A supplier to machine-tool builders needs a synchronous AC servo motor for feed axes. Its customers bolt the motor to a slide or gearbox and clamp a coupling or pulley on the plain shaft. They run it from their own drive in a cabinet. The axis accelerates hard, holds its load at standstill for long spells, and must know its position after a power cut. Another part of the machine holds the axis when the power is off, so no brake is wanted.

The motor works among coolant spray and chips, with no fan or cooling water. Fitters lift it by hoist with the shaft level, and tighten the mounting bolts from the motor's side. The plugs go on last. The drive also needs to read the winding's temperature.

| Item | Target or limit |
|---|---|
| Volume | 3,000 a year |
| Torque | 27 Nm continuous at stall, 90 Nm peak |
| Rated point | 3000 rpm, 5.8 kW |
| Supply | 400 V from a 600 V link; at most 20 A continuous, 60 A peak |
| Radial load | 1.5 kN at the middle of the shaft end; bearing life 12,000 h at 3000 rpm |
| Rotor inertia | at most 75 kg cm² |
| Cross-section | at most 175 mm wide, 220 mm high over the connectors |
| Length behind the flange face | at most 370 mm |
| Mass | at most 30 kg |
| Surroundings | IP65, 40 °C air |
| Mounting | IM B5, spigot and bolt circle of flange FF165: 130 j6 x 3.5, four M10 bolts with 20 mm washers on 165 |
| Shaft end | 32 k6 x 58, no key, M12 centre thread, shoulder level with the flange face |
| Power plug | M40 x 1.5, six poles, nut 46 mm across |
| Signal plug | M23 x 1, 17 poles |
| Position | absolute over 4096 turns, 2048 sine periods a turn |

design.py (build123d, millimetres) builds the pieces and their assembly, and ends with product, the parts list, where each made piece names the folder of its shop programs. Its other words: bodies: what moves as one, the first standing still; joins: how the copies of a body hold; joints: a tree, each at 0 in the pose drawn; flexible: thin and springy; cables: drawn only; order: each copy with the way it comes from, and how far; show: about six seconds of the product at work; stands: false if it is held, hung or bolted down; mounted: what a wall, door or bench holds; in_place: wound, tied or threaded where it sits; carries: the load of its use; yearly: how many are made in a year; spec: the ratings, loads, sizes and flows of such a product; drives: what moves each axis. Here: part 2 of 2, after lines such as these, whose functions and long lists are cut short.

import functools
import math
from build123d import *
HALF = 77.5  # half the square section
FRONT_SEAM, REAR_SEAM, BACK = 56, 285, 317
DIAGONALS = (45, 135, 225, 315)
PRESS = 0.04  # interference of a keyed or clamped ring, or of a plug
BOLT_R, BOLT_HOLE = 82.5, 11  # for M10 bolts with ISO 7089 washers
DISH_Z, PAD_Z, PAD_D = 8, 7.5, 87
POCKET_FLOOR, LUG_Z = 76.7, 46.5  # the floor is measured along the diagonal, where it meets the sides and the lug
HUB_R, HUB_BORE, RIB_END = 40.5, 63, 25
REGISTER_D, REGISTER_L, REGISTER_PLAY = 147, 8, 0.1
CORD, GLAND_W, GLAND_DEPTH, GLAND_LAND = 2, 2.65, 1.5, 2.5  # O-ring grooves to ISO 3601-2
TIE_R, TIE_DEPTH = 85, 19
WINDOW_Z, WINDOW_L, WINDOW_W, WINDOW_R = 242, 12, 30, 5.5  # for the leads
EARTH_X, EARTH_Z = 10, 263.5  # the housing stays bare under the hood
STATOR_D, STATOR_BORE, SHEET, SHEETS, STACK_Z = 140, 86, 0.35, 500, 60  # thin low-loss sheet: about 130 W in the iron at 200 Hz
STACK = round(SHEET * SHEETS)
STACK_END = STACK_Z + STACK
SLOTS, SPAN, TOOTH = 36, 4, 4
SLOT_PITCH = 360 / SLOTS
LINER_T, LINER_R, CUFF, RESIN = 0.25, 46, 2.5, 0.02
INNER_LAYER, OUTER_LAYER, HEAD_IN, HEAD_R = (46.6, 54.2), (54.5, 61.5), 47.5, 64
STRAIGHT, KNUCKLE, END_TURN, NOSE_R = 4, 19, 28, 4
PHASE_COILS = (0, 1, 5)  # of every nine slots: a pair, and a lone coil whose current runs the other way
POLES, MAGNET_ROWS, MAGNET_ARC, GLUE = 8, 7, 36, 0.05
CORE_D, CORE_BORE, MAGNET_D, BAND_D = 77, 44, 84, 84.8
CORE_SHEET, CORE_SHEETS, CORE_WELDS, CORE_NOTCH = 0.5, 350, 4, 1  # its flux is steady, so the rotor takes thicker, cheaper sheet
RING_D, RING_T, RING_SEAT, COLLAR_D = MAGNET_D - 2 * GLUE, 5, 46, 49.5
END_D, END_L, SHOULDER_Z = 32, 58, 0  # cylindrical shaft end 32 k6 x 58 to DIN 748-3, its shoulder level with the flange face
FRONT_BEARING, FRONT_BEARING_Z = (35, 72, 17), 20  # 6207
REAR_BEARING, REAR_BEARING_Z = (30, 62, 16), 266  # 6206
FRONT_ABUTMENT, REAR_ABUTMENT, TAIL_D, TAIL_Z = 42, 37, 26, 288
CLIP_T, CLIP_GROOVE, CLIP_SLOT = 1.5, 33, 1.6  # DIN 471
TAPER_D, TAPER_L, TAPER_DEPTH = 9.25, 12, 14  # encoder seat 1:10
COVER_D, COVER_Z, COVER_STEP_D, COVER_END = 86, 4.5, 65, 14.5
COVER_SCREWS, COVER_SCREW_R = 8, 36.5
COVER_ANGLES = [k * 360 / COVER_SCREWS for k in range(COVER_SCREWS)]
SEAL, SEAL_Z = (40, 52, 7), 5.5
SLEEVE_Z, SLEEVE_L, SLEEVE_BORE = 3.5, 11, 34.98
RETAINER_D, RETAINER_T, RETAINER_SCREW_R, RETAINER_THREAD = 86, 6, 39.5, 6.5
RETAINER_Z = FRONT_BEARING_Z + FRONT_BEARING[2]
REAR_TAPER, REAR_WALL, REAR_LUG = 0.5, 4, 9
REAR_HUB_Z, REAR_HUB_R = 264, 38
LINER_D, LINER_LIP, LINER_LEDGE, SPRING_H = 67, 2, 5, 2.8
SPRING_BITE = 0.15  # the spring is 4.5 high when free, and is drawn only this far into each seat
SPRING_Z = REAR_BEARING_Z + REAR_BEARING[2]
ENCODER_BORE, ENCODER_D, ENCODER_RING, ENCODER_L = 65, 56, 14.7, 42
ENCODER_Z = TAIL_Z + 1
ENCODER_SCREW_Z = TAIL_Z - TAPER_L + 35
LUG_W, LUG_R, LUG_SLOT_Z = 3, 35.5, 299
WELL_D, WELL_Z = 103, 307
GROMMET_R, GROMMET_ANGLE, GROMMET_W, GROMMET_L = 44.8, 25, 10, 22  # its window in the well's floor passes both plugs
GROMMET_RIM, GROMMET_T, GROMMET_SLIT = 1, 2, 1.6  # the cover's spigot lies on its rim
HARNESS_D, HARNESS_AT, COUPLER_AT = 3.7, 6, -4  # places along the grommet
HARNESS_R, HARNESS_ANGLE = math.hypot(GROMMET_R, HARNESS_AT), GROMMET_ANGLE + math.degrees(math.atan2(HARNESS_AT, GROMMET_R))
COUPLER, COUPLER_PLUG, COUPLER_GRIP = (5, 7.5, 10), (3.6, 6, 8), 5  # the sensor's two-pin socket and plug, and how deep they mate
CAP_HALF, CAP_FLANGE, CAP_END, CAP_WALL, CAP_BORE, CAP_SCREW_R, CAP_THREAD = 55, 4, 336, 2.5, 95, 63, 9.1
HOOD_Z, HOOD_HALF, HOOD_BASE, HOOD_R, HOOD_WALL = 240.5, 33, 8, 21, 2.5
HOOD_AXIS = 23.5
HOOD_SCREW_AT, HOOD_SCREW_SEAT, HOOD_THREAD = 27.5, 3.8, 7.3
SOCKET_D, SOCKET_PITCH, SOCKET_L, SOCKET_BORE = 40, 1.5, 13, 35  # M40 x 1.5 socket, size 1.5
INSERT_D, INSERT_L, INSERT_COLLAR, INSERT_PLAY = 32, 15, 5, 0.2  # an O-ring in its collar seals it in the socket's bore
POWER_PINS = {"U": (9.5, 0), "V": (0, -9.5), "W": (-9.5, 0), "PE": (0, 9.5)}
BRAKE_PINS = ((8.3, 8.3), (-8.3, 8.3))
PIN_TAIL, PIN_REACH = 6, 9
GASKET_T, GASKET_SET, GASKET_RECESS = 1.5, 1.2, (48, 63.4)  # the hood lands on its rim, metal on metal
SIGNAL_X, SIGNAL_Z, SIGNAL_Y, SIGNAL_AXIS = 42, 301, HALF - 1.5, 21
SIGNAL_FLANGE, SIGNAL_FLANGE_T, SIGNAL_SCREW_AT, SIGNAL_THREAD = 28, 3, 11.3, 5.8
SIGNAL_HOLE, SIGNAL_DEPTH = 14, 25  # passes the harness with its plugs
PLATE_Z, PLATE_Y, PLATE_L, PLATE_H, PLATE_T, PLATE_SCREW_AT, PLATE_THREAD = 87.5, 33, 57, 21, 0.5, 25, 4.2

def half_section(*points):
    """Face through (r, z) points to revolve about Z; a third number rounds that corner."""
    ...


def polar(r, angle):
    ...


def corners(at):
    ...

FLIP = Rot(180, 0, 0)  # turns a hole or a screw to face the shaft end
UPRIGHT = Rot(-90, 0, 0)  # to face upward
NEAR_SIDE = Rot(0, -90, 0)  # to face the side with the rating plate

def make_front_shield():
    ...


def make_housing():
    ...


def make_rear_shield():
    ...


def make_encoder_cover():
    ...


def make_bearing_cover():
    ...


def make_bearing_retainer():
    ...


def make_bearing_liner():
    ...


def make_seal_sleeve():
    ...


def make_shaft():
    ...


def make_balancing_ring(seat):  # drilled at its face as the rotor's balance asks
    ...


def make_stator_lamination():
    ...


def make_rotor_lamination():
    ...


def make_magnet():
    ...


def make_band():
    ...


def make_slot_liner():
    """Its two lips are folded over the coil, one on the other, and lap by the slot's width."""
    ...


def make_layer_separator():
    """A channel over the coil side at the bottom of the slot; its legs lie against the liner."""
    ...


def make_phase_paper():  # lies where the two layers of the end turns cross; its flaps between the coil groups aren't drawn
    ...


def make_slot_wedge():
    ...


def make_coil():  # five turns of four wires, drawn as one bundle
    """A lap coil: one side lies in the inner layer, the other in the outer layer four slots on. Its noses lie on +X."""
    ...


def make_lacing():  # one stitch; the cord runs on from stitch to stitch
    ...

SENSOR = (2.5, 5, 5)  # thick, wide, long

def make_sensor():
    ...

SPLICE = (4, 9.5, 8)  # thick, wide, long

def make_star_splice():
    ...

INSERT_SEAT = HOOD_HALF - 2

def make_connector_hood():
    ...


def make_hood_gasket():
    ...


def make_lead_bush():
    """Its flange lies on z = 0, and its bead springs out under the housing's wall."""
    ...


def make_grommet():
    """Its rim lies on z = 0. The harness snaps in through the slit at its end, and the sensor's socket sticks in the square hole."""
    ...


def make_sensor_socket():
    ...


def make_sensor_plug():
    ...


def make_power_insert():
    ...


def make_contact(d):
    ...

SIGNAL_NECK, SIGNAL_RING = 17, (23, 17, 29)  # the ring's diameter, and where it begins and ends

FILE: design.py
def make_signal_socket():
    """Stands on z = 0 and opens toward -Y."""
    d, start, end = SIGNAL_RING
    with BuildPart() as socket:
        with BuildSketch():
            RectangleRounded(SIGNAL_FLANGE, SIGNAL_FLANGE, 2.7)
            with Locations(*corners(SIGNAL_SCREW_AT)):
                Circle(1.6, mode=Mode.SUBTRACT)
        extrude(amount=SIGNAL_FLANGE_T)
        revolve(half_section((0, 0), (10.5, 0), (10.5, SIGNAL_AXIS + 10, 7), (0, SIGNAL_AXIS + 10)), Axis.Z)
        with BuildPart(mode=Mode.PRIVATE) as barrel:
            revolve(half_section((0, 0), (SIGNAL_NECK / 2, 0), (SIGNAL_NECK / 2, start), (d / 2, start, 0.8), (d / 2, end, 1.2), (d / 2 - 1.7, end),
                                 (d / 2 - 1.7, start + 3), (0, start + 3)), Axis.Z)
            for k in range(2, end - start - 1):  # the M23 x 1 thread, drawn as rings
                revolve(half_section((d / 2 - 0.5, start + k), (d / 2 + 0.1, start + k - 0.4), (d / 2 + 0.1, start + k + 0.4)), Axis.Z, mode=Mode.SUBTRACT)
            for r, count in ((7, 11), (3.5, 5), (0, 1)):
                with Locations((0, 0, start + 3)), PolarLocations(r, count):
                    Cylinder(0.5, 6.5, align=(Align.CENTER, Align.CENTER, Align.MIN))
        with Locations(Pos(0, 0, SIGNAL_AXIS) * Rot(90, 0, 0)):
            add(barrel.part)
        Cylinder(SIGNAL_HOLE / 2, 2 * SIGNAL_FLANGE_T, mode=Mode.SUBTRACT)
        revolve(half_section((8, 0), (10, 0), (10, 1.15), (8, 1.15)), Axis.Z, mode=Mode.SUBTRACT)
    return socket.part


def make_rating_plate():
    with BuildPart() as plate:
        with BuildSketch():
            RectangleRounded(PLATE_L, PLATE_H, 0.5)
            with Locations((-PLATE_SCREW_AT, 0), (PLATE_SCREW_AT, 0)):
                Circle(1.1, mode=Mode.SUBTRACT)
        extrude(amount=PLATE_T)
    return plate.part


def bearing_balls(bore, outside, width):
    """Pitch radius and ball radius of a deep-groove bearing."""
    return (bore + outside) / 4, 0.145 * (outside - bore)


def make_inner_ring(bore, outside, width, balls):  # the balls are drawn with it, though they go round at less than half its speed
    pitch, ball = bearing_balls(bore, outside, width)
    with BuildPart() as ring:
        revolve(half_section((bore / 2, 0, 1), (pitch - 0.6 * ball, 0), (pitch - 0.6 * ball, width), (bore / 2, width, 1)), Axis.Z)
        with Locations((0, 0, width / 2)), PolarLocations(pitch, balls):
            Sphere(ball, rotation=(0, 90, 0))
    return ring.part


def make_outer_ring(bore, outside, width):  # with both shields
    pitch, ball = bearing_balls(bore, outside, width)
    land, gap = pitch + 0.7 * ball, pitch - 0.6 * ball + 0.05
    with BuildPart() as ring:
        revolve(half_section((outside / 2, 0, 1), (outside / 2, width, 1), (land, width), (land, width - 0.5), (gap, width - 0.5), (gap, width - 1.2), (land, width - 1.2),
                             (land, 1.2), (gap, 1.2), (gap, 0.5), (land, 0.5), (land, 0)), Axis.Z)
        with Locations((0, 0, width / 2)):
            Torus(pitch, ball + 0.03, mode=Mode.SUBTRACT)
    return ring.part


def make_shaft_seal():
    r, h, w = SEAL[0] / 2, (SEAL[1] - SEAL[0]) / 2, SEAL[2]
    ring = [(0.93, 0), (1, 0.1), (1, 0.9), (0.93, 1), (0.76, 1), (0.72, 0.95), (0.72, 0.28)]
    lip = [(0.3, 0.28), (0.25, 0.42), (0.3, 0.56), (0.42, 0.6), (0.42, 0.76), (0.36, 0.88), (0.3, 0.95), (0.23, 0.95), (0, 0.72), (0.205, 0.28), (0, 0.2), (0, 0.14), (0.12, 0)]
    with BuildPart() as seal:
        revolve(half_section(*[(r + a * h, b * w) for a, b in ring], *[(r + a * w, b * w) for a, b in lip]), Axis.Z)
    return seal.part


def make_circlip():
    inner, lug, back, gap, hole = CLIP_GROOVE / 2, 5.6, 3.9, 5, 2.5
    with BuildPart() as clip:
        with BuildSketch():
            with Locations((0, 0.2 * back)):
                Circle(inner + 0.8 * back)
            with Locations((-gap, -0.6 * inner), (gap, -0.6 * inner)):
                Rectangle(gap, inner + lug, align=(Align.CENTER, Align.MAX))
            Circle(inner + lug, mode=Mode.INTERSECT)
            Circle(inner, mode=Mode.SUBTRACT)
            Rectangle(gap, inner + 2 * lug, align=(Align.CENTER, Align.MAX), mode=Mode.SUBTRACT)
            down = math.sqrt((inner + lug - hole) ** 2 - gap**2)
            with Locations((-gap, -down), (gap, -down)):
                Circle(hole / 2, mode=Mode.SUBTRACT)
        extrude(amount=CLIP_T)
    return clip.part


def make_wave_spring():
    outside, bore, sheet = 61.6, 52.3, 0.7
    wave = (SPRING_H + 2 * SPRING_BITE - sheet) / 2
    rims = [Edge.make_spline([(*polar(d / 2, a), wave + wave * math.cos(math.radians(3 * a))) for a in range(0, 360, 10)], periodic=True) for d in (bore, outside)]
    with BuildPart() as spring:
        extrude(Face.make_surface_from_curves(*rims), amount=sheet, dir=(0, 0, 1))
    return spring.part


def make_o_ring(bore, cord):
    with BuildPart() as ring:
        Torus((bore + cord) / 2, cord / 2)
    return ring.part


BOARD_Z, BOARD_T, HUB_D = 28, 1.6, 14  # in the encoder, from the front of its ring
HEADER_R, HEADER = 19, (5, 17, 4.5)
COUPLING_T = 0.8


def make_encoder_body():
    ring, can, hub = ENCODER_BORE / 2 - COUPLING_T + PRESS / 2, ENCODER_D / 2, HUB_D / 2 + 0.03
    with BuildPart() as body:
        revolve(half_section((can - 4, ENCODER_RING - 3), (ring, ENCODER_RING - 3), (ring, ENCODER_RING), (can, ENCODER_RING), (can, ENCODER_L, 3), (5, ENCODER_L),
                             (5, ENCODER_L - 1.5), (can - 1.5, ENCODER_L - 1.5, 1.5), (can - 1.5, BOARD_Z), (can - 3, BOARD_Z), (can - 3, 19), (hub, 19), (hub, 4), (can - 4, 4)), Axis.Z)
        with Locations((0, 1 - ring, ENCODER_RING)):  # lug against turning
            Box(LUG_W - 0.1, LUG_R - ring + 1, 3, align=(Align.CENTER, Align.MAX, Align.MAX))
        with Locations((0, 30.1, ENCODER_RING - 3)):  # wedge and screw that spread the ring
            Cylinder(2, 5.5, align=(Align.CENTER, Align.CENTER, Align.MIN))
        with Locations(Rot(0, 0, HARNESS_ANGLE) * Pos(HEADER_R - 5, 0, BOARD_Z + BOARD_T + 0.5)):  # the cover leaves the header free
            Box(20, HEADER[1] + 5, 15, align=(Align.MIN, Align.CENTER, Align.MIN), mode=Mode.SUBTRACT)
    return body.part


def make_encoder_ring():  # the slit ring, spread into its bore
    r = (ENCODER_BORE + PRESS) / 2
    with BuildPart() as ring:
        revolve(half_section((r - COUPLING_T, 0), (r - 0.3, 0), (r, 0.5), (r, ENCODER_RING), (r - COUPLING_T, ENCODER_RING)), Axis.Z)
        with Locations((0, r, 0)):
            Box(4.2, 4, 2 * ENCODER_RING, mode=Mode.SUBTRACT)
        with Locations((0, -r, ENCODER_RING)):
            Box(LUG_W, 4, 6, mode=Mode.SUBTRACT)
    return ring.part


def make_encoder_shaft():  # with its code disc
    gauge, hub, seat = TAIL_Z - ENCODER_Z, HUB_D / 2, ENCODER_SCREW_Z - ENCODER_Z
    with BuildPart() as shaft:
        revolve(half_section((2.65, gauge - TAPER_L), (TAPER_D / 2 - TAPER_L / 20, gauge - TAPER_L), (TAPER_D / 2 + 0.1, gauge + 2), (hub + 2, gauge + 2), (hub + 2, 3.95), (hub, 3.95),
                             (hub, 19.05), (hub + 2, 19.05), (hub + 2, 23), (22, 23), (22, 24), (hub - 1, 24), (hub - 1, seat + 6), (4.5, seat + 6), (4.5, seat), (2.65, seat)), Axis.Z)
    return shaft.part


def make_encoder_board():
    with BuildPart() as board:
        with BuildSketch():
            Circle(ENCODER_D / 2 - 1.6)
            Circle(HUB_D / 2, mode=Mode.SUBTRACT)
        extrude(amount=BOARD_T)
        for r, angle, size in ((HEADER_R, HARNESS_ANGLE, HEADER), (17, 115, (10, 10, 1.5)), (17, 185, (7, 7, 1.2)), (18, 240, (5, 8, 1.8)), (17, 300, (9, 9, 3))):
            with Locations(Rot(0, 0, angle) * Pos(r, 0, BOARD_T)):
                Box(*size, align=(Align.CENTER, Align.CENTER, Align.MIN))
    return board.part


PLUG_H = 6


def make_harness_plug():
    with BuildPart() as plug:
        with Locations((0, 0, -3.5)):
            Box(HEADER[0] + 2, HEADER[1] + 2, PLUG_H + 3.5, align=(Align.CENTER, Align.CENTER, Align.MIN))
        chamfer(plug.edges().group_by(Axis.Z)[-1], 0.6)
        Box(HEADER[0] - PRESS, HEADER[1] - PRESS, HEADER[2], align=(Align.CENTER, Align.CENTER, Align.MAX), mode=Mode.SUBTRACT)
    return plug.part


def make_cap_screw(d, length, head, high, key):
    with BuildPart() as screw:
        revolve(half_section((0, -length), (0.4 * d, -length), (d / 2, 0.1 * d - length), (d / 2, 0), (head / 2, 0), (head / 2, high, 0.08 * d), (0, high)), Axis.Z)
        with BuildSketch(Plane.XY.offset(high)):
            RegularPolygon(key / 2, 6, major_radius=False)
        extrude(amount=-0.65 * high, mode=Mode.SUBTRACT)
    return screw.part


def make_plate_screw():
    with BuildPart() as screw:
        revolve(half_section((0, -4), (0.8, -4), (1, -3.8), (1, 0), (2, 0), (2, 1.3, 0.8), (0, 1.3)), Axis.Z)
        with Locations((0, 0, 1.3)):
            Box(5, 0.5, 1.2, rotation=(0, 0, 55), mode=Mode.SUBTRACT)
    return screw.part


TERMINAL_T, TERMINAL_NECK, TERMINAL_L, TERMINAL_BARREL, WASHER_T = 0.8, 7, 12, 4, 0.9


def make_earth_terminal():
    with BuildPart() as terminal:
        with BuildSketch():
            Circle(4.25)
            Rectangle(TERMINAL_NECK + 0.6, 3.4, align=(Align.MIN, Align.CENTER))
            Circle(2.15, mode=Mode.SUBTRACT)
        extrude(amount=TERMINAL_T)
        with BuildSketch(Plane.YZ.offset(TERMINAL_NECK)):
            with Locations((0, TERMINAL_BARREL / 2)):
                Circle(TERMINAL_BARREL / 2)
                Circle(TERMINAL_BARREL / 2 - TERMINAL_T, mode=Mode.SUBTRACT)
        extrude(amount=TERMINAL_L - TERMINAL_NECK)
    return terminal.part


def make_lock_washer():  # drawn pressed flat
    with BuildPart() as washer:
        revolve(half_section((2.05, 0), (3.8, 0), (3.8, WASHER_T), (2.05, WASHER_T)), Axis.Z, 350)
    return washer.part


# Places in the product, where the shaft lies along +x
MOTOR = Location(Plane((0, 0, HALF), x_dir=(0, 1, 0), z_dir=(1, 0, 0)))


def at(z=0.0, angle=0.0, r=0.0):
    return MOTOR * Rot(0, 0, angle) * Pos(r, 0, z)


def on_top(x, y, z):
    return MOTOR * Pos(x, y, z) * UPRIGHT


def spot(x, y, z):
    """A point of the pieces' frame in the product's."""
    return [z, x, y + HALF]


NOSE_Z = STACK_END + END_TURN
SOCKET_Y, INSERT_Z = HALF + HOOD_AXIS, HOOD_Z + INSERT_SEAT
SENSOR_COIL, STAR_COIL = 5, 12
COUPLER_Z = WELL_Z + GROMMET_T - COUPLER[2]
COUPLER_PLUG_Z = COUPLER_Z + COUPLER_GRIP - COUPLER_PLUG[2]
PLUG_Z = ENCODER_Z + BOARD_Z + BOARD_T + HEADER[2]
EARTH_TURN = Rot(0, 0, 90)
SLOT_ANGLES = [k * SLOT_PITCH for k in range(SLOTS)]
LACING_ANGLES = [a + SLOT_PITCH / 2 for a in SLOT_ANGLES[::2]]
# each ring of magnets is turned on a little: one slot pitch of skew in all
MAGNET_PLACES = [(STACK_Z + row * STACK / MAGNET_ROWS + GLUE / 2, pole * 360 / POLES - MAGNET_ARC / 2 + (row - (MAGNET_ROWS - 1) / 2) * SLOT_PITCH / MAGNET_ROWS)
                 for row in range(MAGNET_ROWS) for pole in range(POLES)]
GLAND_MIDDLE = GLAND_LAND + GLAND_W / 2

if __name__ == "__main__":
    stator_lamination, rotor_lamination, magnet = make_stator_lamination(), make_rotor_lamination(), make_magnet()
    coil, liner, wedge, lacing = make_coil(), make_slot_liner(), make_slot_wedge(), make_lacing()
    separator, paper = make_layer_separator(), make_phase_paper()
    shield_screw, cover_screw = make_cap_screw(8, 25, 13, 5, 5), make_cap_screw(4, 10, 7, 2.8, 2.5)
    m4x10, m4x12, m3x8, m3x12 = (make_cap_screw(*size) for size in ((4, 10, 7, 4, 3), (4, 12, 7, 4, 3), (3, 8, 5.5, 3, 2.5), (3, 12, 5.5, 3, 2.5)))
    plate_screw = make_plate_screw()
    housing_ring, power_contact, brake_contact = make_o_ring(REGISTER_D - 2 * GLAND_DEPTH, CORD), make_contact(3.6), make_contact(2)
    assembly = Compound(children=[
        at() * make_housing(),  # Housing-1
        at() * make_front_shield(),  # Front shield-1
        at() * make_rear_shield(),  # Rear shield-1
        at(BACK) * make_encoder_cover(),  # Encoder cover-1
        at() * make_bearing_cover(),  # Bearing cover-1
        at(RETAINER_Z) * make_bearing_retainer(),  # Bearing retainer-1
        at(REAR_HUB_Z) * make_bearing_liner(),  # Bearing liner-1
        *[at(STACK_Z + k * SHEET) * stator_lamination for k in range(SHEETS)],  # Stator lamination
        *[at(STACK_Z - CUFF, a) * liner for a in SLOT_ANGLES],  # Slot liner
        *[at(STACK_Z - CUFF, a) * wedge for a in SLOT_ANGLES],  # Slot wedge
        *[at(STACK_Z - CUFF, a) * separator for a in SLOT_ANGLES],  # Layer separator
        *[place * paper for place in (at(STACK_Z - CUFF - RESIN) * FLIP, at(STACK_END + CUFF + RESIN))],  # Phase paper
        *[at(STACK_Z, a) * coil for a in SLOT_ANGLES],  # Stator coil
        *[place * lacing for a in LACING_ANGLES for place in (at(STACK_Z, a) * FLIP, at(STACK_END, a))],  # Lacing
        at(STACK_END + KNUCKLE, SENSOR_COIL * SLOT_PITCH, HEAD_R) * make_sensor(),  # Temperature sensor-1
        at(STACK_END + KNUCKLE, STAR_COIL * SLOT_PITCH, HEAD_R) * make_star_splice(),  # Star splice-1
        on_top(0, HALF, WINDOW_Z) * make_lead_bush(),  # Lead bush-1
        at() * make_shaft(),  # Shaft-1
        at(SLEEVE_Z) * make_seal_sleeve(),  # Seal sleeve-1
        at(STACK_Z - RING_T) * make_balancing_ring(RING_SEAT),  # Front balancing ring-1
        at(STACK_END) * make_balancing_ring(CORE_BORE),  # Rear balancing ring-1
        *[at(STACK_Z + k * CORE_SHEET) * rotor_lamination for k in range(CORE_SHEETS)],  # Rotor lamination
        *[at(z, a) * magnet for z, a in MAGNET_PLACES],  # Rotor magnet
        at(STACK_Z - RING_T) * make_band(),  # Rotor band-1
        at(FRONT_BEARING_Z) * make_inner_ring(*FRONT_BEARING, 9),  # Front bearing inner ring-1
        at(FRONT_BEARING_Z) * make_outer_ring(*FRONT_BEARING),  # Front bearing outer ring-1
        at(REAR_BEARING_Z) * make_inner_ring(*REAR_BEARING, 9),  # Rear bearing inner ring-1
        at(REAR_BEARING_Z) * make_outer_ring(*REAR_BEARING),  # Rear bearing outer ring-1
        at(FRONT_BEARING_Z - CLIP_T) * make_circlip(),  # Circlip-1
        at(SPRING_Z - SPRING_BITE) * make_wave_spring(),  # Wave spring-1
        at(SEAL_Z) * make_shaft_seal(),  # Shaft seal-1
        *[at(z) * housing_ring for z in (FRONT_SEAM - GLAND_MIDDLE, REAR_SEAM + GLAND_MIDDLE)],  # Housing O-ring
        at(BACK - GLAND_MIDDLE) * make_o_ring(WELL_D - 2 * GLAND_DEPTH, CORD),  # Cover O-ring-1
        at(PAD_Z + GLAND_MIDDLE) * make_o_ring(HUB_BORE - 2 * GLAND_DEPTH, CORD),  # Bearing cover O-ring-1
        at(WELL_Z, GROMMET_ANGLE, GROMMET_R) * make_grommet(),  # Harness grommet-1
        at(COUPLER_Z, GROMMET_ANGLE, GROMMET_R) * Pos(0, COUPLER_AT) * make_sensor_socket(),  # Sensor socket-1
        at(COUPLER_PLUG_Z, GROMMET_ANGLE, GROMMET_R) * Pos(0, COUPLER_AT) * make_sensor_plug(),  # Sensor plug-1
        at(ENCODER_Z) * make_encoder_body(),  # Encoder body-1
        at(ENCODER_Z) * make_encoder_ring(),  # Encoder clamp ring-1
        at(ENCODER_Z) * make_encoder_shaft(),  # Encoder shaft-1
        at(ENCODER_Z + BOARD_Z) * make_encoder_board(),  # Encoder board-1
        at(ENCODER_SCREW_Z) * make_cap_screw(5, 50, 8.5, 5, 4),  # Encoder screw-1
        at(PLUG_Z, HARNESS_ANGLE, HEADER_R) * make_harness_plug(),  # Harness plug-1
        MOTOR * Pos(0, HALF, HOOD_Z) * make_connector_hood(),  # Connector hood-1
        on_top(0, HALF - (GASKET_T - GASKET_SET) / 2, HOOD_Z) * make_hood_gasket(),  # Hood gasket-1
        MOTOR * Pos(0, SOCKET_Y, INSERT_Z) * make_power_insert(),  # Power insert-1
        MOTOR * Pos(0, SOCKET_Y, INSERT_Z + INSERT_COLLAR / 2) * make_o_ring(SOCKET_BORE - 2 * GLAND_DEPTH, CORD),  # Insert O-ring-1
        *[MOTOR * Pos(x, SOCKET_Y + y, INSERT_Z) * power_contact for x, y in POWER_PINS.values()],  # Power contact
        *[MOTOR * Pos(x, SOCKET_Y + y, INSERT_Z) * brake_contact for x, y in BRAKE_PINS],  # Spare contact
        on_top(EARTH_X, HALF, EARTH_Z) * EARTH_TURN * make_earth_terminal(),  # Earth terminal-1
        on_top(EARTH_X, HALF + TERMINAL_T, EARTH_Z) * make_lock_washer(),  # Earth washer-1
        on_top(EARTH_X, HALF + TERMINAL_T + WASHER_T, EARTH_Z) * make_cap_screw(4, 8, 7, 4, 3),  # Earth screw-1
        on_top(SIGNAL_X, SIGNAL_Y, SIGNAL_Z) * make_signal_socket(),  # Signal socket-1
        on_top(SIGNAL_X, SIGNAL_Y + 0.58, SIGNAL_Z) * make_o_ring(16, 1.5),  # Socket O-ring-1
        MOTOR * Pos(-HALF, PLATE_Y, PLATE_Z) * NEAR_SIDE * make_rating_plate(),  # Rating plate-1
        *[place * shield_screw for place in [*[at(LUG_Z, a, TIE_R) * FLIP for a in DIAGONALS], *[at(REAR_SEAM + REAR_LUG, a, TIE_R) for a in DIAGONALS]]],  # Shield screw
        *[at(COVER_Z, a, COVER_SCREW_R) * FLIP * cover_screw for a in COVER_ANGLES],  # Bearing cover screw
        *[at(RETAINER_Z + RETAINER_T, a, RETAINER_SCREW_R) * m3x12 for a in DIAGONALS],  # Retainer screw
        *[at(BACK + CAP_FLANGE, a, CAP_SCREW_R) * m4x12 for a in DIAGONALS],  # Encoder cover screw
        *[on_top(x, HALF + HOOD_SCREW_SEAT, HOOD_Z + z) * m4x10 for x, z in corners(HOOD_SCREW_AT)],  # Hood screw
        *[on_top(SIGNAL_X + x, SIGNAL_Y + SIGNAL_FLANGE_T, SIGNAL_Z + z) * m3x8 for x, z in corners(SIGNAL_SCREW_AT)],  # Socket screw
        *[MOTOR * Pos(-HALF - PLATE_T, PLATE_Y, PLATE_Z + z) * NEAR_SIDE * plate_screw for z in (-PLATE_SCREW_AT, PLATE_SCREW_AT)],  # Plate screw
    ])


def copies(name, count, first=1):
    return [f"{name}-{k}" for k in range(first, first + count)]


def put(names, way, travel):
    return {"put": [names] if isinstance(names, str) else names, "from": way, "travel": travel}


def bought_screw(name, d, pitch, length, finish="zinc steel"):
    return {"bought": name, "material": "steel", "finish": finish, "threads": [{"male": True, "d": d, "pitch": pitch, "from": [0, 0, 0], "to": [0, 0, -length]}]}


def cable(d, finish, *way):
    """A lead through (point, direction) pairs in the pieces' frame."""
    return {"d": d, "finish": finish, "through": [["stator", spot(*point), [heading[2], heading[0], heading[1]]] for point, heading in way]}


def tangent(angle, way=1):
    return (*polar(way, angle + 90), 0)


def phase_chain(first):
    """The twelve coils of a phase in the order of the current, each with the radii at which it enters and leaves the coil's nose.

    It enters a pair's coils at their outer ends and leaves at their inner ends, and a lone coil the other way round."""
    return [(first + k, *((INNER_ENTRY, OUTER_EXIT) if k % 9 == PHASE_COILS[-1] else (OUTER_ENTRY, INNER_EXIT))) for k in range(SLOTS) if k % 9 in PHASE_COILS]


def link(start, r_start, end, r_end, rise, landing=NOSE_Z - 1):
    """A sleeved link that leaves one coil's nose and arches over to another place on the end turns; start and end count in slots."""
    a, b = start * SLOT_PITCH, end * SLOT_PITCH
    middle = (a + b) / 2
    along = (Vector(polar(r_end, b)) - Vector(polar(r_start, a))).normalized()
    return cable(3, "yellow plastic", ((*polar(r_start, a), NOSE_Z - 1), (0, 0, 1)), ((*polar((r_start + r_end) / 2, middle), NOSE_Z + rise), tuple(along)),
                 ((*polar(r_end, b), landing), (0, 0, -1)))


def service_loop(x, pin, crest):
    """Forward along the hood's floor, round a half circle and back to a contact: the spare length that lets it be drawn out of the socket."""
    (pin_x, pin_y), radius = POWER_PINS[pin], (crest - LOOP_Y) / 2
    turn = LOOP_Z + radius
    return [((x, LOOP_Y, turn), (0, 0, -1)), ((x, LOOP_Y + radius, LOOP_Z), (0, 1, 0)), ((x, crest, turn), (0, 0, 1)), ((pin_x, SOCKET_Y + pin_y, PIN_Z), (0, 0, 1))]


def phase_lead(first, pin):
    """From the outer end of the phase's first coil over the end turns, up through the housing's window and round its loop."""
    slot, x = (first + SPAN / 2) * SLOT_PITCH, POWER_PINS[pin][0] / 2
    if x:
        side = math.copysign(1, x)
        foot = slot - 7 - 3 * side
        way = [((*polar(HEAD_R, foot), STACK_END + 9), (*polar(1, foot + 68 * side), 0)),
               *[((*polar(HEAD_R + 2.3, a), RISE_Z), tangent(a, side)) for a in (foot + 9 * side, 90 - 10.5 * side)]]
    else:
        way = [((*polar(OUTER_LAYER[1], slot), STACK_END + STRAIGHT + 2), (0, 0.8, 0.6))]
    return cable(3, "black plastic", *way, ((x, LOOP_Y - LEAD_BEND, RISE_Z), (0, 1, 0)), ((x, LOOP_Y, RISE_Z - LEAD_BEND), (0, 0, -1)), *service_loop(x, pin, SOCKET_Y))


def in_grommet(along, z):
    return (*tuple(Vector(GROMMET_R, along).rotate(Axis.Z, GROMMET_ANGLE))[:2], z)


def sensor_lead(side, colour):
    """One wire from the sensor to its plug, by a spare loop that lets the plug be mated behind the rear shield."""
    start, r, z = SENSOR_COIL * SLOT_PITCH, HEAD_R + SENSOR[0] / 2, SPARE_Z + 0.7 * side
    return cable(1.2, colour, ((*polar(r, start + 0.7 * side), STACK_END + KNUCKLE + SENSOR[2]), (0, 0, 1)), ((*polar(r, start + 0.7 * side), z - 7), (0, 0, 1)),
                 *[((*polar(r, a), z), tangent(a, -1)) for a in (start - 7, start - 30, SPARE_ANGLE)],
                 ((*polar((r + GROMMET_R) / 2, SPARE_ANGLE - 10), z), (*polar(-1, SPARE_ANGLE - 10), 0)),
                 *[((*polar(GROMMET_R, a), z), tangent(a)) for a in (SPARE_ANGLE, GROMMET_ANGLE - 13)], (in_grommet(COUPLER_AT - side, COUPLER_PLUG_Z), (0, 0, 1)))


PIN_Z = INSERT_Z - INSERT_L - PIN_TAIL
# Contact and first coil. Each phase lies three slots, 120 electrical degrees, on from the one before: U, V, W turns the shaft clockwise as seen from its end (IEC 60034-8).
PHASES = (("U", 4), ("V", 7), ("W", 10))
INNER_EXIT, INNER_ENTRY, OUTER_EXIT, OUTER_ENTRY = 49, 53.2, 56.8, 61
LEAD_BEND, RISE_Z, LOOP_Y, LOOP_Z = 9, WINDOW_Z + 3, HALF + 5.5, HOOD_Z - 25
SPARE_Z, SPARE_ANGLE, SENSOR_WIRES = 290, -10, ((-1, "red plastic"), (1, "blue plastic"))
BARREL_Y, BARREL_Z = HALF + TERMINAL_BARREL / 2, EARTH_Z - TERMINAL_L
HARNESS_X, HARNESS_Y = polar(HARNESS_R, HARNESS_ANGLE)
HARNESS_BEND = 3 * HARNESS_D
INWARD = (*polar(-1, HARNESS_ANGLE), 0)
SOCKET_FLOOR = SIGNAL_Y + SIGNAL_FLANGE_T

FROM_FRONT, FROM_REAR, FROM_ABOVE, FROM_NEAR = [-1, 0, 0], [1, 0, 0], [0, 0, 1], [0, -1, 0]
STATOR_SHEETS, ROTOR_SHEETS = copies("Stator lamination", SHEETS), copies("Rotor lamination", CORE_SHEETS)
LINERS, SEPARATORS, WEDGES, COILS, LACINGS = (copies(name, SLOTS) for name in ("Slot liner", "Layer separator", "Slot wedge", "Stator coil", "Lacing"))
PAPERS = copies("Phase paper", 2)
MAGNETS = copies("Rotor magnet", POLES * MAGNET_ROWS)
CONTACTS = copies("Power contact", 4) + copies("Spare contact", 2)
ENCODER = "absolute multiturn encoder EQN 1325, optical, 2048 periods, 4096 turns, 5 V 0.2 A, taper shaft, expanding ring 65"
INSERT = "M40 power connector insert, size 1.5, 6 poles, 630 V 70 A, with sealed crimp contacts, keyed and latching, IP67"
COUPLING = "2-pin keyed and latching wire-to-wire connector, 2 mm pitch, 150 C"
PAINT = "#77797c paint"

product = {
    "name": "Synchronous AC servo motor 27 Nm 3000 rpm",
    "yearly": 3000,
    "pieces": {
        "Housing": {"folder": "housing", "material": "aluminium 6063-T6", "finish": PAINT},
        "Front shield": {"folder": "front_shield", "material": "aluminium A356", "finish": PAINT},
        "Rear shield": {"folder": "rear_shield", "material": "aluminium A356", "finish": PAINT},
        "Encoder cover": {"folder": "encoder_cover", "material": "aluminium A380", "finish": PAINT},
        "Bearing cover": {"folder": "bearing_cover", "material": "aluminium 6061-T6", "finish": "aluminium"},
        "Bearing retainer": {"folder": "bearing_retainer", "material": "mild steel S235", "finish": "zinc steel"},
        "Bearing liner": {"folder": "bearing_liner", "material": "steel C45", "finish": "bright steel"},
        "Shaft": {"folder": "shaft", "material": "steel C45", "finish": "bright steel"},
        "Seal sleeve": {"folder": "seal_sleeve", "material": "bearing steel 100Cr6", "finish": "bright steel"},
        "Front balancing ring": {"folder": "front_balancing_ring", "material": "stainless steel 304", "finish": "stainless steel"},
        "Rear balancing ring": {"folder": "rear_balancing_ring", "material": "stainless steel 304", "finish": "stainless steel"},
        "Stator lamination": {"folder": "stator_lamination", "material": "electrical steel M270-35A", "finish": "steel"},
        "Rotor lamination": {"folder": "rotor_lamination", "material": "electrical steel M400-50A", "finish": "steel"},
        "Connector hood": {"folder": "connector_hood", "material": "zinc", "finish": "chrome"},
        "Hood gasket": {"folder": "hood_gasket", "material": "rubber FKM", "finish": "black rubber"},
        "Lead bush": {"folder": "lead_bush", "material": "silicone", "finish": "#a8412f rubber"},
        "Harness grommet": {"folder": "harness_grommet", "material": "silicone", "finish": "#a8412f rubber"},
        "Rating plate": {"folder": "rating_plate", "material": "aluminium 5052-H32", "finish": "#303030 paint"},
        "Stator coil": {"bought": "enamelled copper winding wire 1.0 mm, class 200, 5 turns of 4 strands", "material": "copper", "finish": "copper", "grams": 73},
        "Slot liner": {"bought": "slot liner, aramid paper and polyester film 0.25, class F", "material": "PET", "finish": "#efe6c8 plastic", "grams": 2.2},  # PET stands for the laminate
        "Layer separator": {"bought": "layer separator, aramid paper and polyester film 0.25, class F", "material": "PET", "finish": "#efe6c8 plastic", "grams": 0.55},
        "Phase paper": {"bought": "phase insulation, aramid paper and polyester film 0.2, class F", "material": "PET", "finish": "#efe6c8 plastic", "grams": 1.3},
        "Slot wedge": {"bought": "slot wedge, glass laminate 2 x 4, class F", "material": "glass fibre", "finish": "#b9a35a plastic", "grams": 1.8},
        "Lacing": {"bought": "polyester lacing cord, flat braid 3 x 0.4", "material": "fabric", "finish": "white fabric", "grams": 0.1},
        "Temperature sensor": {"bought": "KTY84-130 silicon temperature sensor in a double sleeve, 2 mA", "material": "glass fibre", "finish": "blue plastic", "grams": 0.15},
        "Star splice": {"bought": "insulated crimp splice for three 3 mm2 wires", "material": "copper", "finish": "yellow plastic", "grams": 2},
        "Rotor magnet": {"bought": "NdFeB arc magnet N38UH 84 x 77 x 25, 36 degrees, 180 C", "material": "neodymium", "finish": "nickel", "grams": 16.3},
        "Rotor band": {"bought": "glass fibre banding tape, resin impregnated, 0.4 thick", "material": "glass fibre", "finish": "#a9b36a plastic", "grams": 37},
        "Front bearing inner ring": {"bought": "deep groove ball bearing 6207-2Z C3, 35 x 72 x 17", "material": "steel", "finish": "bright steel", "grams": 140},
        "Front bearing outer ring": {"bought": "deep groove ball bearing 6207-2Z C3, 35 x 72 x 17", "material": "steel", "finish": "bright steel", "grams": 150},
        "Rear bearing inner ring": {"bought": "deep groove ball bearing 6206-2Z C3, 30 x 62 x 16", "material": "steel", "finish": "bright steel", "grams": 95},
        "Rear bearing outer ring": {"bought": "deep groove ball bearing 6206-2Z C3, 30 x 62 x 16", "material": "steel", "finish": "bright steel", "grams": 105},

        "Circlip": {"bought": "shaft circlip DIN 471 35 x 1.5, groove 33 x 1.6", "material": "spring steel", "finish": "blackened spring steel", "grams": 4},
        "Wave spring": {"bought": "wave spring washer for bearing 6206, 61.6 x 52.3 x 0.7, free 4.5, 120 N at 2.8", "material": "spring steel", "finish": "bright steel",
                        "grams": 4.6, "flexible": True},
        "Shaft seal": {"bought": "rotary shaft seal 40 x 52 x 7, type BS with a steel case, FKM", "material": "rubber FKM", "finish": "bright steel", "grams": 12},
        "Housing O-ring": {"bought": "ORING 144x2", "material": "rubber FKM"},
        "Cover O-ring": {"bought": "ORING 100x2", "material": "rubber FKM"},
        "Bearing cover O-ring": {"bought": "ORING 60x2", "material": "rubber FKM"},
        "Insert O-ring": {"bought": "ORING 32x2", "material": "rubber FKM"},
        "Socket O-ring": {"bought": "ORING 16x1.5", "material": "rubber FKM"},
        "Encoder body": {"bought": ENCODER, "material": "aluminium", "finish": "aluminium", "grams": 167},
        "Encoder clamp ring": {"bought": ENCODER, "material": "spring steel", "finish": "bright steel", "grams": 18, "flexible": True},
        "Encoder shaft": {"bought": ENCODER, "material": "steel", "finish": "bright steel", "grams": 45},
        "Encoder board": {"bought": ENCODER, "material": "FR4", "finish": "green plastic", "grams": 20},
        "Harness plug": {"bought": "16-pin keyed plug for the encoder's header", "material": "PA6-GF30 V0", "finish": "black plastic", "grams": 2},
        "Sensor socket": {"bought": "socket of a " + COUPLING, "material": "PA6-GF30 V0", "finish": "white plastic", "grams": 0.5},
        "Sensor plug": {"bought": "plug of a " + COUPLING, "material": "PA6-GF30 V0", "finish": "white plastic", "grams": 0.3},
        "Power insert": {"bought": INSERT, "material": "PA6-GF30 V0", "finish": "black plastic", "grams": 18},
        "Power contact": {"bought": INSERT, "material": "brass", "finish": "gold", "grams": 2.8},
        "Spare contact": {"bought": INSERT, "material": "brass", "finish": "gold", "grams": 1},
        "Signal socket": {"bought": "M23 angled signal connector, 17 poles, flange 28, IP67, 125 V 7 A", "material": "zinc", "finish": "chrome", "grams": 80},
        "Earth terminal": {"bought": "crimp ring terminal M4, bare, 1.5-2.5 mm2", "material": "copper, tinned", "finish": "tin", "grams": 0.8},
        "Earth washer": {"bought": "spring lock washer M4, DIN 127 B, 4.1 x 7.6 x 0.9", "material": "spring steel", "finish": "zinc steel", "grams": 0.2},
        "Shield screw": bought_screw("low head socket cap screw DIN 7984 M8x25, 8.8", 8, 1.25, 25),
        "Bearing cover screw": bought_screw("low head socket cap screw DIN 7984 M4x10, 8.8", 4, 0.7, 10),
        "Plate screw": bought_screw("slotted pan head screw ISO 1580 M2x4, A2", 2, 0.4, 4, "stainless steel"),
        "Encoder screw": {"bought": "ISO4762 M5x50"},
        "Encoder cover screw": {"bought": "ISO4762 M4x12"},
        "Retainer screw": {"bought": "ISO4762 M3x12"},
        "Hood screw": {"bought": "ISO4762 M4x10"},
        "Earth screw": {"bought": "ISO4762 M4x8"},
        "Socket screw": {"bought": "ISO4762 M3x8"},
    },
    "bodies": {
        "stator": ["Housing-1"],
        "rotor": ["Shaft-1", "Seal sleeve-1", "Circlip-1", "Front balancing ring-1", "Rear balancing ring-1", "Rotor band-1", "Front bearing inner ring-1",
                  "Rear bearing inner ring-1", "Encoder shaft-1", "Encoder screw-1", *ROTOR_SHEETS, *MAGNETS],
    },
    # Each screw goes in with medium locking compound, which is not listed as a join
    "joins": [
        *[[a, b, "weld"] for a, b in zip(STATOR_SHEETS, STATOR_SHEETS[1:])],  # laser seams along the grooves
        *[[sheet, "Housing-1", "press"] for sheet in STATOR_SHEETS],  # shrunk in
        *[[a, b, "weld"] for a, b in zip(ROTOR_SHEETS, ROTOR_SHEETS[1:])],
        *[[sheet, "Shaft-1", "press"] for sheet in ROTOR_SHEETS],  # the pack is warmed and pushed on in one stroke
        *[[name, STATOR_SHEETS[0], "glue"] for name in LINERS],  # impregnating resin, as for all of the winding
        *[[name, liner, "glue"] for names in (WEDGES, SEPARATORS, COILS[2:] + COILS[:2]) for name, liner in zip(names, LINERS)],
        *[[name, COILS[0], "glue"] for name in PAPERS],
        *[[name, COILS[k // 2 * 2], "tie"] for k, name in enumerate(LACINGS)],
        ["Temperature sensor-1", COILS[SENSOR_COIL], "glue"],
        ["Star splice-1", COILS[STAR_COIL], "glue"],
        *[[name, "Shaft-1", "press"] for name in ("Seal sleeve-1", "Front balancing ring-1", "Rear balancing ring-1", "Front bearing inner ring-1", "Rear bearing inner ring-1")],
        ["Circlip-1", "Shaft-1", "snap"],
        *[[name, ROTOR_SHEETS[(2 * (k // POLES) + 1) * CORE_SHEETS // (2 * MAGNET_ROWS)], "glue"] for k, name in enumerate(MAGNETS)],
        *[["Rotor band-1", name, "glue"] for name in (MAGNETS[0], "Front balancing ring-1", "Rear balancing ring-1")],  # its resin bonds every magnet
        ["Bearing liner-1", "Rear shield-1", "press"],
        ["Shaft seal-1", "Bearing cover-1", "press"],
        ["Encoder clamp ring-1", "Rear shield-1", "clamp"],
        ["Harness plug-1", "Encoder board-1", "press"],  # plugged on by hand, and held by its contacts
        ["Sensor plug-1", "Sensor socket-1", "press"],  # likewise
        ["Sensor socket-1", "Harness grommet-1", "press"],
        ["Harness grommet-1", "Rear shield-1", "press"],
        ["Power insert-1", "Connector hood-1", "snap"],
        ["Lead bush-1", "Housing-1", "snap"],
    ],
    "joints": [{"name": "shaft", "type": "hinge", "on": "stator", "moves": "rotor", "at": spot(0, 0, FRONT_BEARING_Z + FRONT_BEARING[2] / 2), "axis": [1, 0, 0]}],
    "drives": [{"joint": "shaft", "by": [COILS[0], MAGNETS[0]], "rated": 27, "peak": 90, "speed": 3000 * 6, "brake": False}],
    # Supply: a drive in its own cabinet, with the fuses, the current limit and the safe torque off.
    #   Power, 3 x 0 to 400 V from a 600 V link, 11.7 A rated, 16.5 A at stall, 60 A peak: M40 contacts U, V, W, three 2.5 mm2 leads, twelve coils a phase, star splice.
    #   Earth: M40 contact PE, one 2.5 mm2 lead, ring terminal on the housing. The two brake contacts stay free.
    #   Encoder, 5 V 0.2 A and its signals: M23 socket, shielded harness, 16-pin plug.
    #   Temperature sensor, 2 mA: M23 socket, two wires of that harness, 2-pin socket and plug, two wires; the drive switches off at 155 C in the winding.
    "cables": [
        *[phase_lead(first, pin) for pin, first in PHASES],
        *[link(a, leaves, b, enters, 15 if b - a > 1 else 7) for pin, first in PHASES for (a, _, leaves), (b, enters, _) in zip(phase_chain(first), phase_chain(first)[1:])],
        *[link(phase_chain(first)[-1][0] - SLOTS, OUTER_EXIT, STAR_COIL - 0.27 * (k - 1), HEAD_R + SPLICE[0] / 2, 27.5 - 4.5 * k, STACK_END + KNUCKLE + SPLICE[2])
          for k, (pin, first) in enumerate(PHASES)],
        cable(3, "green plastic", ((EARTH_X, BARREL_Y, BARREL_Z), (0, 0.1, -1)), *service_loop(EARTH_X, "PE", SOCKET_Y + POWER_PINS["PE"][1])),
        cable(HARNESS_D, "grey plastic", ((SIGNAL_X, SOCKET_FLOOR, SIGNAL_Z), (0, -1, 0)), ((SIGNAL_X, SIGNAL_Y - 16, SIGNAL_Z), (0, -1, 0)),
              ((HARNESS_X, HARNESS_Y + HARNESS_BEND, WELL_Z - REAR_WALL - HARNESS_BEND), (0, -1, 0)), ((HARNESS_X, HARNESS_Y, WELL_Z - REAR_WALL), (0, 0, 1)),
              ((HARNESS_X, HARNESS_Y, PLUG_Z + 3 - HARNESS_BEND), (0, 0, 1)), ((*polar(HARNESS_R - HARNESS_BEND, HARNESS_ANGLE), PLUG_Z + 3), INWARD),
              ((*polar(HEADER_R + 3.5, HARNESS_ANGLE), PLUG_Z + 3), INWARD)),
        *[sensor_lead(side, colour) for side, colour in SENSOR_WIRES],
        # these two leave the harness's sheath at its plug
        *[cable(1.2, colour, ((*polar(HEADER_R + 3.5, HARNESS_ANGLE - 11 - 2 * side), PLUG_Z + 3), (*polar(1, HARNESS_ANGLE - 11), 0)),
                (in_grommet(COUPLER_AT - side, PLUG_Z - 6), (0, 0, -1)), (in_grommet(COUPLER_AT - side, COUPLER_Z + COUPLER[2]), (0, 0, -1))) for side, colour in SENSOR_WIRES],
    ],
    # Both cores are stacked in a jig; separators and papers are laid in, and the liners' lips folded, as the coils go in; the magnets are magnetised after banding
    "order": [
        {"group": "wound stator", "steps": [
            {"put": STATOR_SHEETS[:1]},
            *[put(sheet, FROM_REAR, 5) for sheet in STATOR_SHEETS[1:]],
            put(LINERS, FROM_REAR, STACK + 10),
            put(SEPARATORS, FROM_REAR, STACK + 10),
            put(PAPERS[0], FROM_FRONT, 10),
            put(PAPERS[1], FROM_REAR, 10),
            *[{"put": [coil], "in_place": "wound"} for coil in COILS],
            put(WEDGES, FROM_REAR, STACK + 40),
            put(["Temperature sensor-1", "Star splice-1"], FROM_REAR, 15),
            {"put": LACINGS, "in_place": "tied"},
        ]},
        {"group": "front shield with bearing", "steps": [
            {"put": ["Front shield-1"]},
            put(["Front bearing inner ring-1", "Front bearing outer ring-1"], FROM_REAR, 45),
            put("Bearing retainer-1", FROM_REAR, 25),
            put(copies("Retainer screw", 4), FROM_REAR, 35),
        ]},
        {"group": "sealed bearing cover", "steps": [{"put": ["Bearing cover-1"]}, put("Bearing cover O-ring-1", FROM_REAR, 10)]},
        {"group": "rotor pack", "steps": [{"put": ROTOR_SHEETS[:1]}, *[put(sheet, FROM_REAR, 5) for sheet in ROTOR_SHEETS[1:]]]},
        {"group": "rotor with front shield", "steps": [
            {"put": ["Shaft-1"]},
            put("Front balancing ring-1", FROM_REAR, 240),
            put("@rotor pack", FROM_REAR, TAIL_Z + 5 - STACK_Z),
            put("Rear balancing ring-1", FROM_REAR, 60),
            *[put(name, [0, *polar(1, angle + MAGNET_ARC / 2)], 15) for name, (z, angle) in zip(MAGNETS, MAGNET_PLACES)],
            {"put": ["Rotor band-1"], "in_place": "wound"},
            put(["Rear bearing inner ring-1", "Rear bearing outer ring-1"], FROM_REAR, 30),
            put("@front shield with bearing", FROM_FRONT, 125),
            put("Circlip-1", FROM_FRONT, 85),
            put("Seal sleeve-1", FROM_FRONT, 80),
            put("@sealed bearing cover", FROM_FRONT, 80),
            put(copies("Bearing cover screw", COVER_SCREWS), FROM_FRONT, 25),
            put("Shaft seal-1", FROM_FRONT, 80),
        ]},
        {"put": ["Housing-1"]},
        put("@wound stator", FROM_REAR, 270),
        # the phase leads are pushed up through the window from the open rear end, and the bush is slid down over them
        put("Lead bush-1", FROM_ABOVE, 15),
        put("Housing O-ring-1", FROM_FRONT, 25),
        put("@rotor with front shield", FROM_FRONT, 260),
        *[{"put": [f"Shield screw-{k + 1}"], "path": [[-26, 0, 0], [0, *polar(25, a)]]} for k, a in enumerate(DIAGONALS)],
        # the harness comes made up on its socket: both its plugs go down the socket's hole and out through the well's window while the shield lies open
        {"group": "lined rear shield", "steps": [{"put": ["Rear shield-1"]}, put("Bearing liner-1", FROM_FRONT, 30), put("Wave spring-1", FROM_FRONT, 30),
                                                 put("Socket O-ring-1", FROM_ABOVE, 10), put("Signal socket-1", FROM_ABOVE, 20), put(copies("Socket screw", 4), FROM_ABOVE, 40)]},
        put("Housing O-ring-2", FROM_REAR, 15),
        # the sensor's plug is passed through that window on its long lead as the shield goes on, and is mated behind it
        put("@lined rear shield", FROM_REAR, 40),
        put(copies("Shield screw", 4, 5), FROM_REAR, 55),
        {"group": "grommet with sensor coupling", "steps": [{"put": ["Harness grommet-1"]}, put("Sensor socket-1", FROM_FRONT, 12), put("Sensor plug-1", FROM_FRONT, 10)]},
        put("@grommet with sensor coupling", FROM_REAR, 25),
        put(["Encoder body-1", "Encoder clamp ring-1", "Encoder shaft-1", "Encoder board-1"], FROM_REAR, 50),
        put("Encoder screw-1", FROM_REAR, 75),
        put("Earth terminal-1", FROM_ABOVE, 10),
        put("Earth washer-1", FROM_ABOVE, 10),
        put("Earth screw-1", FROM_ABOVE, 15),
        put("Hood gasket-1", FROM_ABOVE, 10),
        # the four leads are led out through the empty socket, crimped and clicked into the insert outside; their loops fold back as it is pushed home
        put("Connector hood-1", FROM_ABOVE, 20),
        put(copies("Hood screw", 4), FROM_ABOVE, 50),
        {"group": "sealed insert", "steps": [{"put": ["Power insert-1", *CONTACTS]}, put("Insert O-ring-1", FROM_REAR, 15)]},
        put("@sealed insert", FROM_REAR, 40),
        put("Harness plug-1", FROM_REAR, 15),
        {"group": "sealed cover", "steps": [{"put": ["Encoder cover-1"]}, put("Cover O-ring-1", FROM_FRONT, 10)]},
        put("@sealed cover", FROM_REAR, 30),
        put(copies("Encoder cover screw", 4), FROM_REAR, 30),
        put("Rating plate-1", FROM_NEAR, 10),
        put(copies("Plate screw", 2), FROM_NEAR, 10),
    ],
    "show": [{"move": {"shaft": 1080}, "seconds": 2.5}, {"move": {"shaft": 990}, "seconds": 0.6}, {"move": {"shaft": 900}, "seconds": 0.6},
             {"move": {"shaft": 0}, "seconds": 2.5, "steady": True}],
    "carries": [{"on": ["Shaft-1"], "newtons": 1500}],
    "stands": False,
    "mounted": ["Front shield-1"],
    "spec": {"grams": 25500, "size": [None, 2 * HALF, None], "volts": 400, "watts": 5800, "ip": 65,
             "loads": [{"on": "Shaft-1", "newtons": 1500, "way": [0, 0, -1], "at": spot(0, 0, SHOULDER_Z - END_L / 2)}, {"joint": "shaft", "newton_metres": 90}],
             "mates": [["Front shield-1", f"PCD {2 * BOLT_R}"], ["Connector hood-1", "M40x1.5"]]},
}
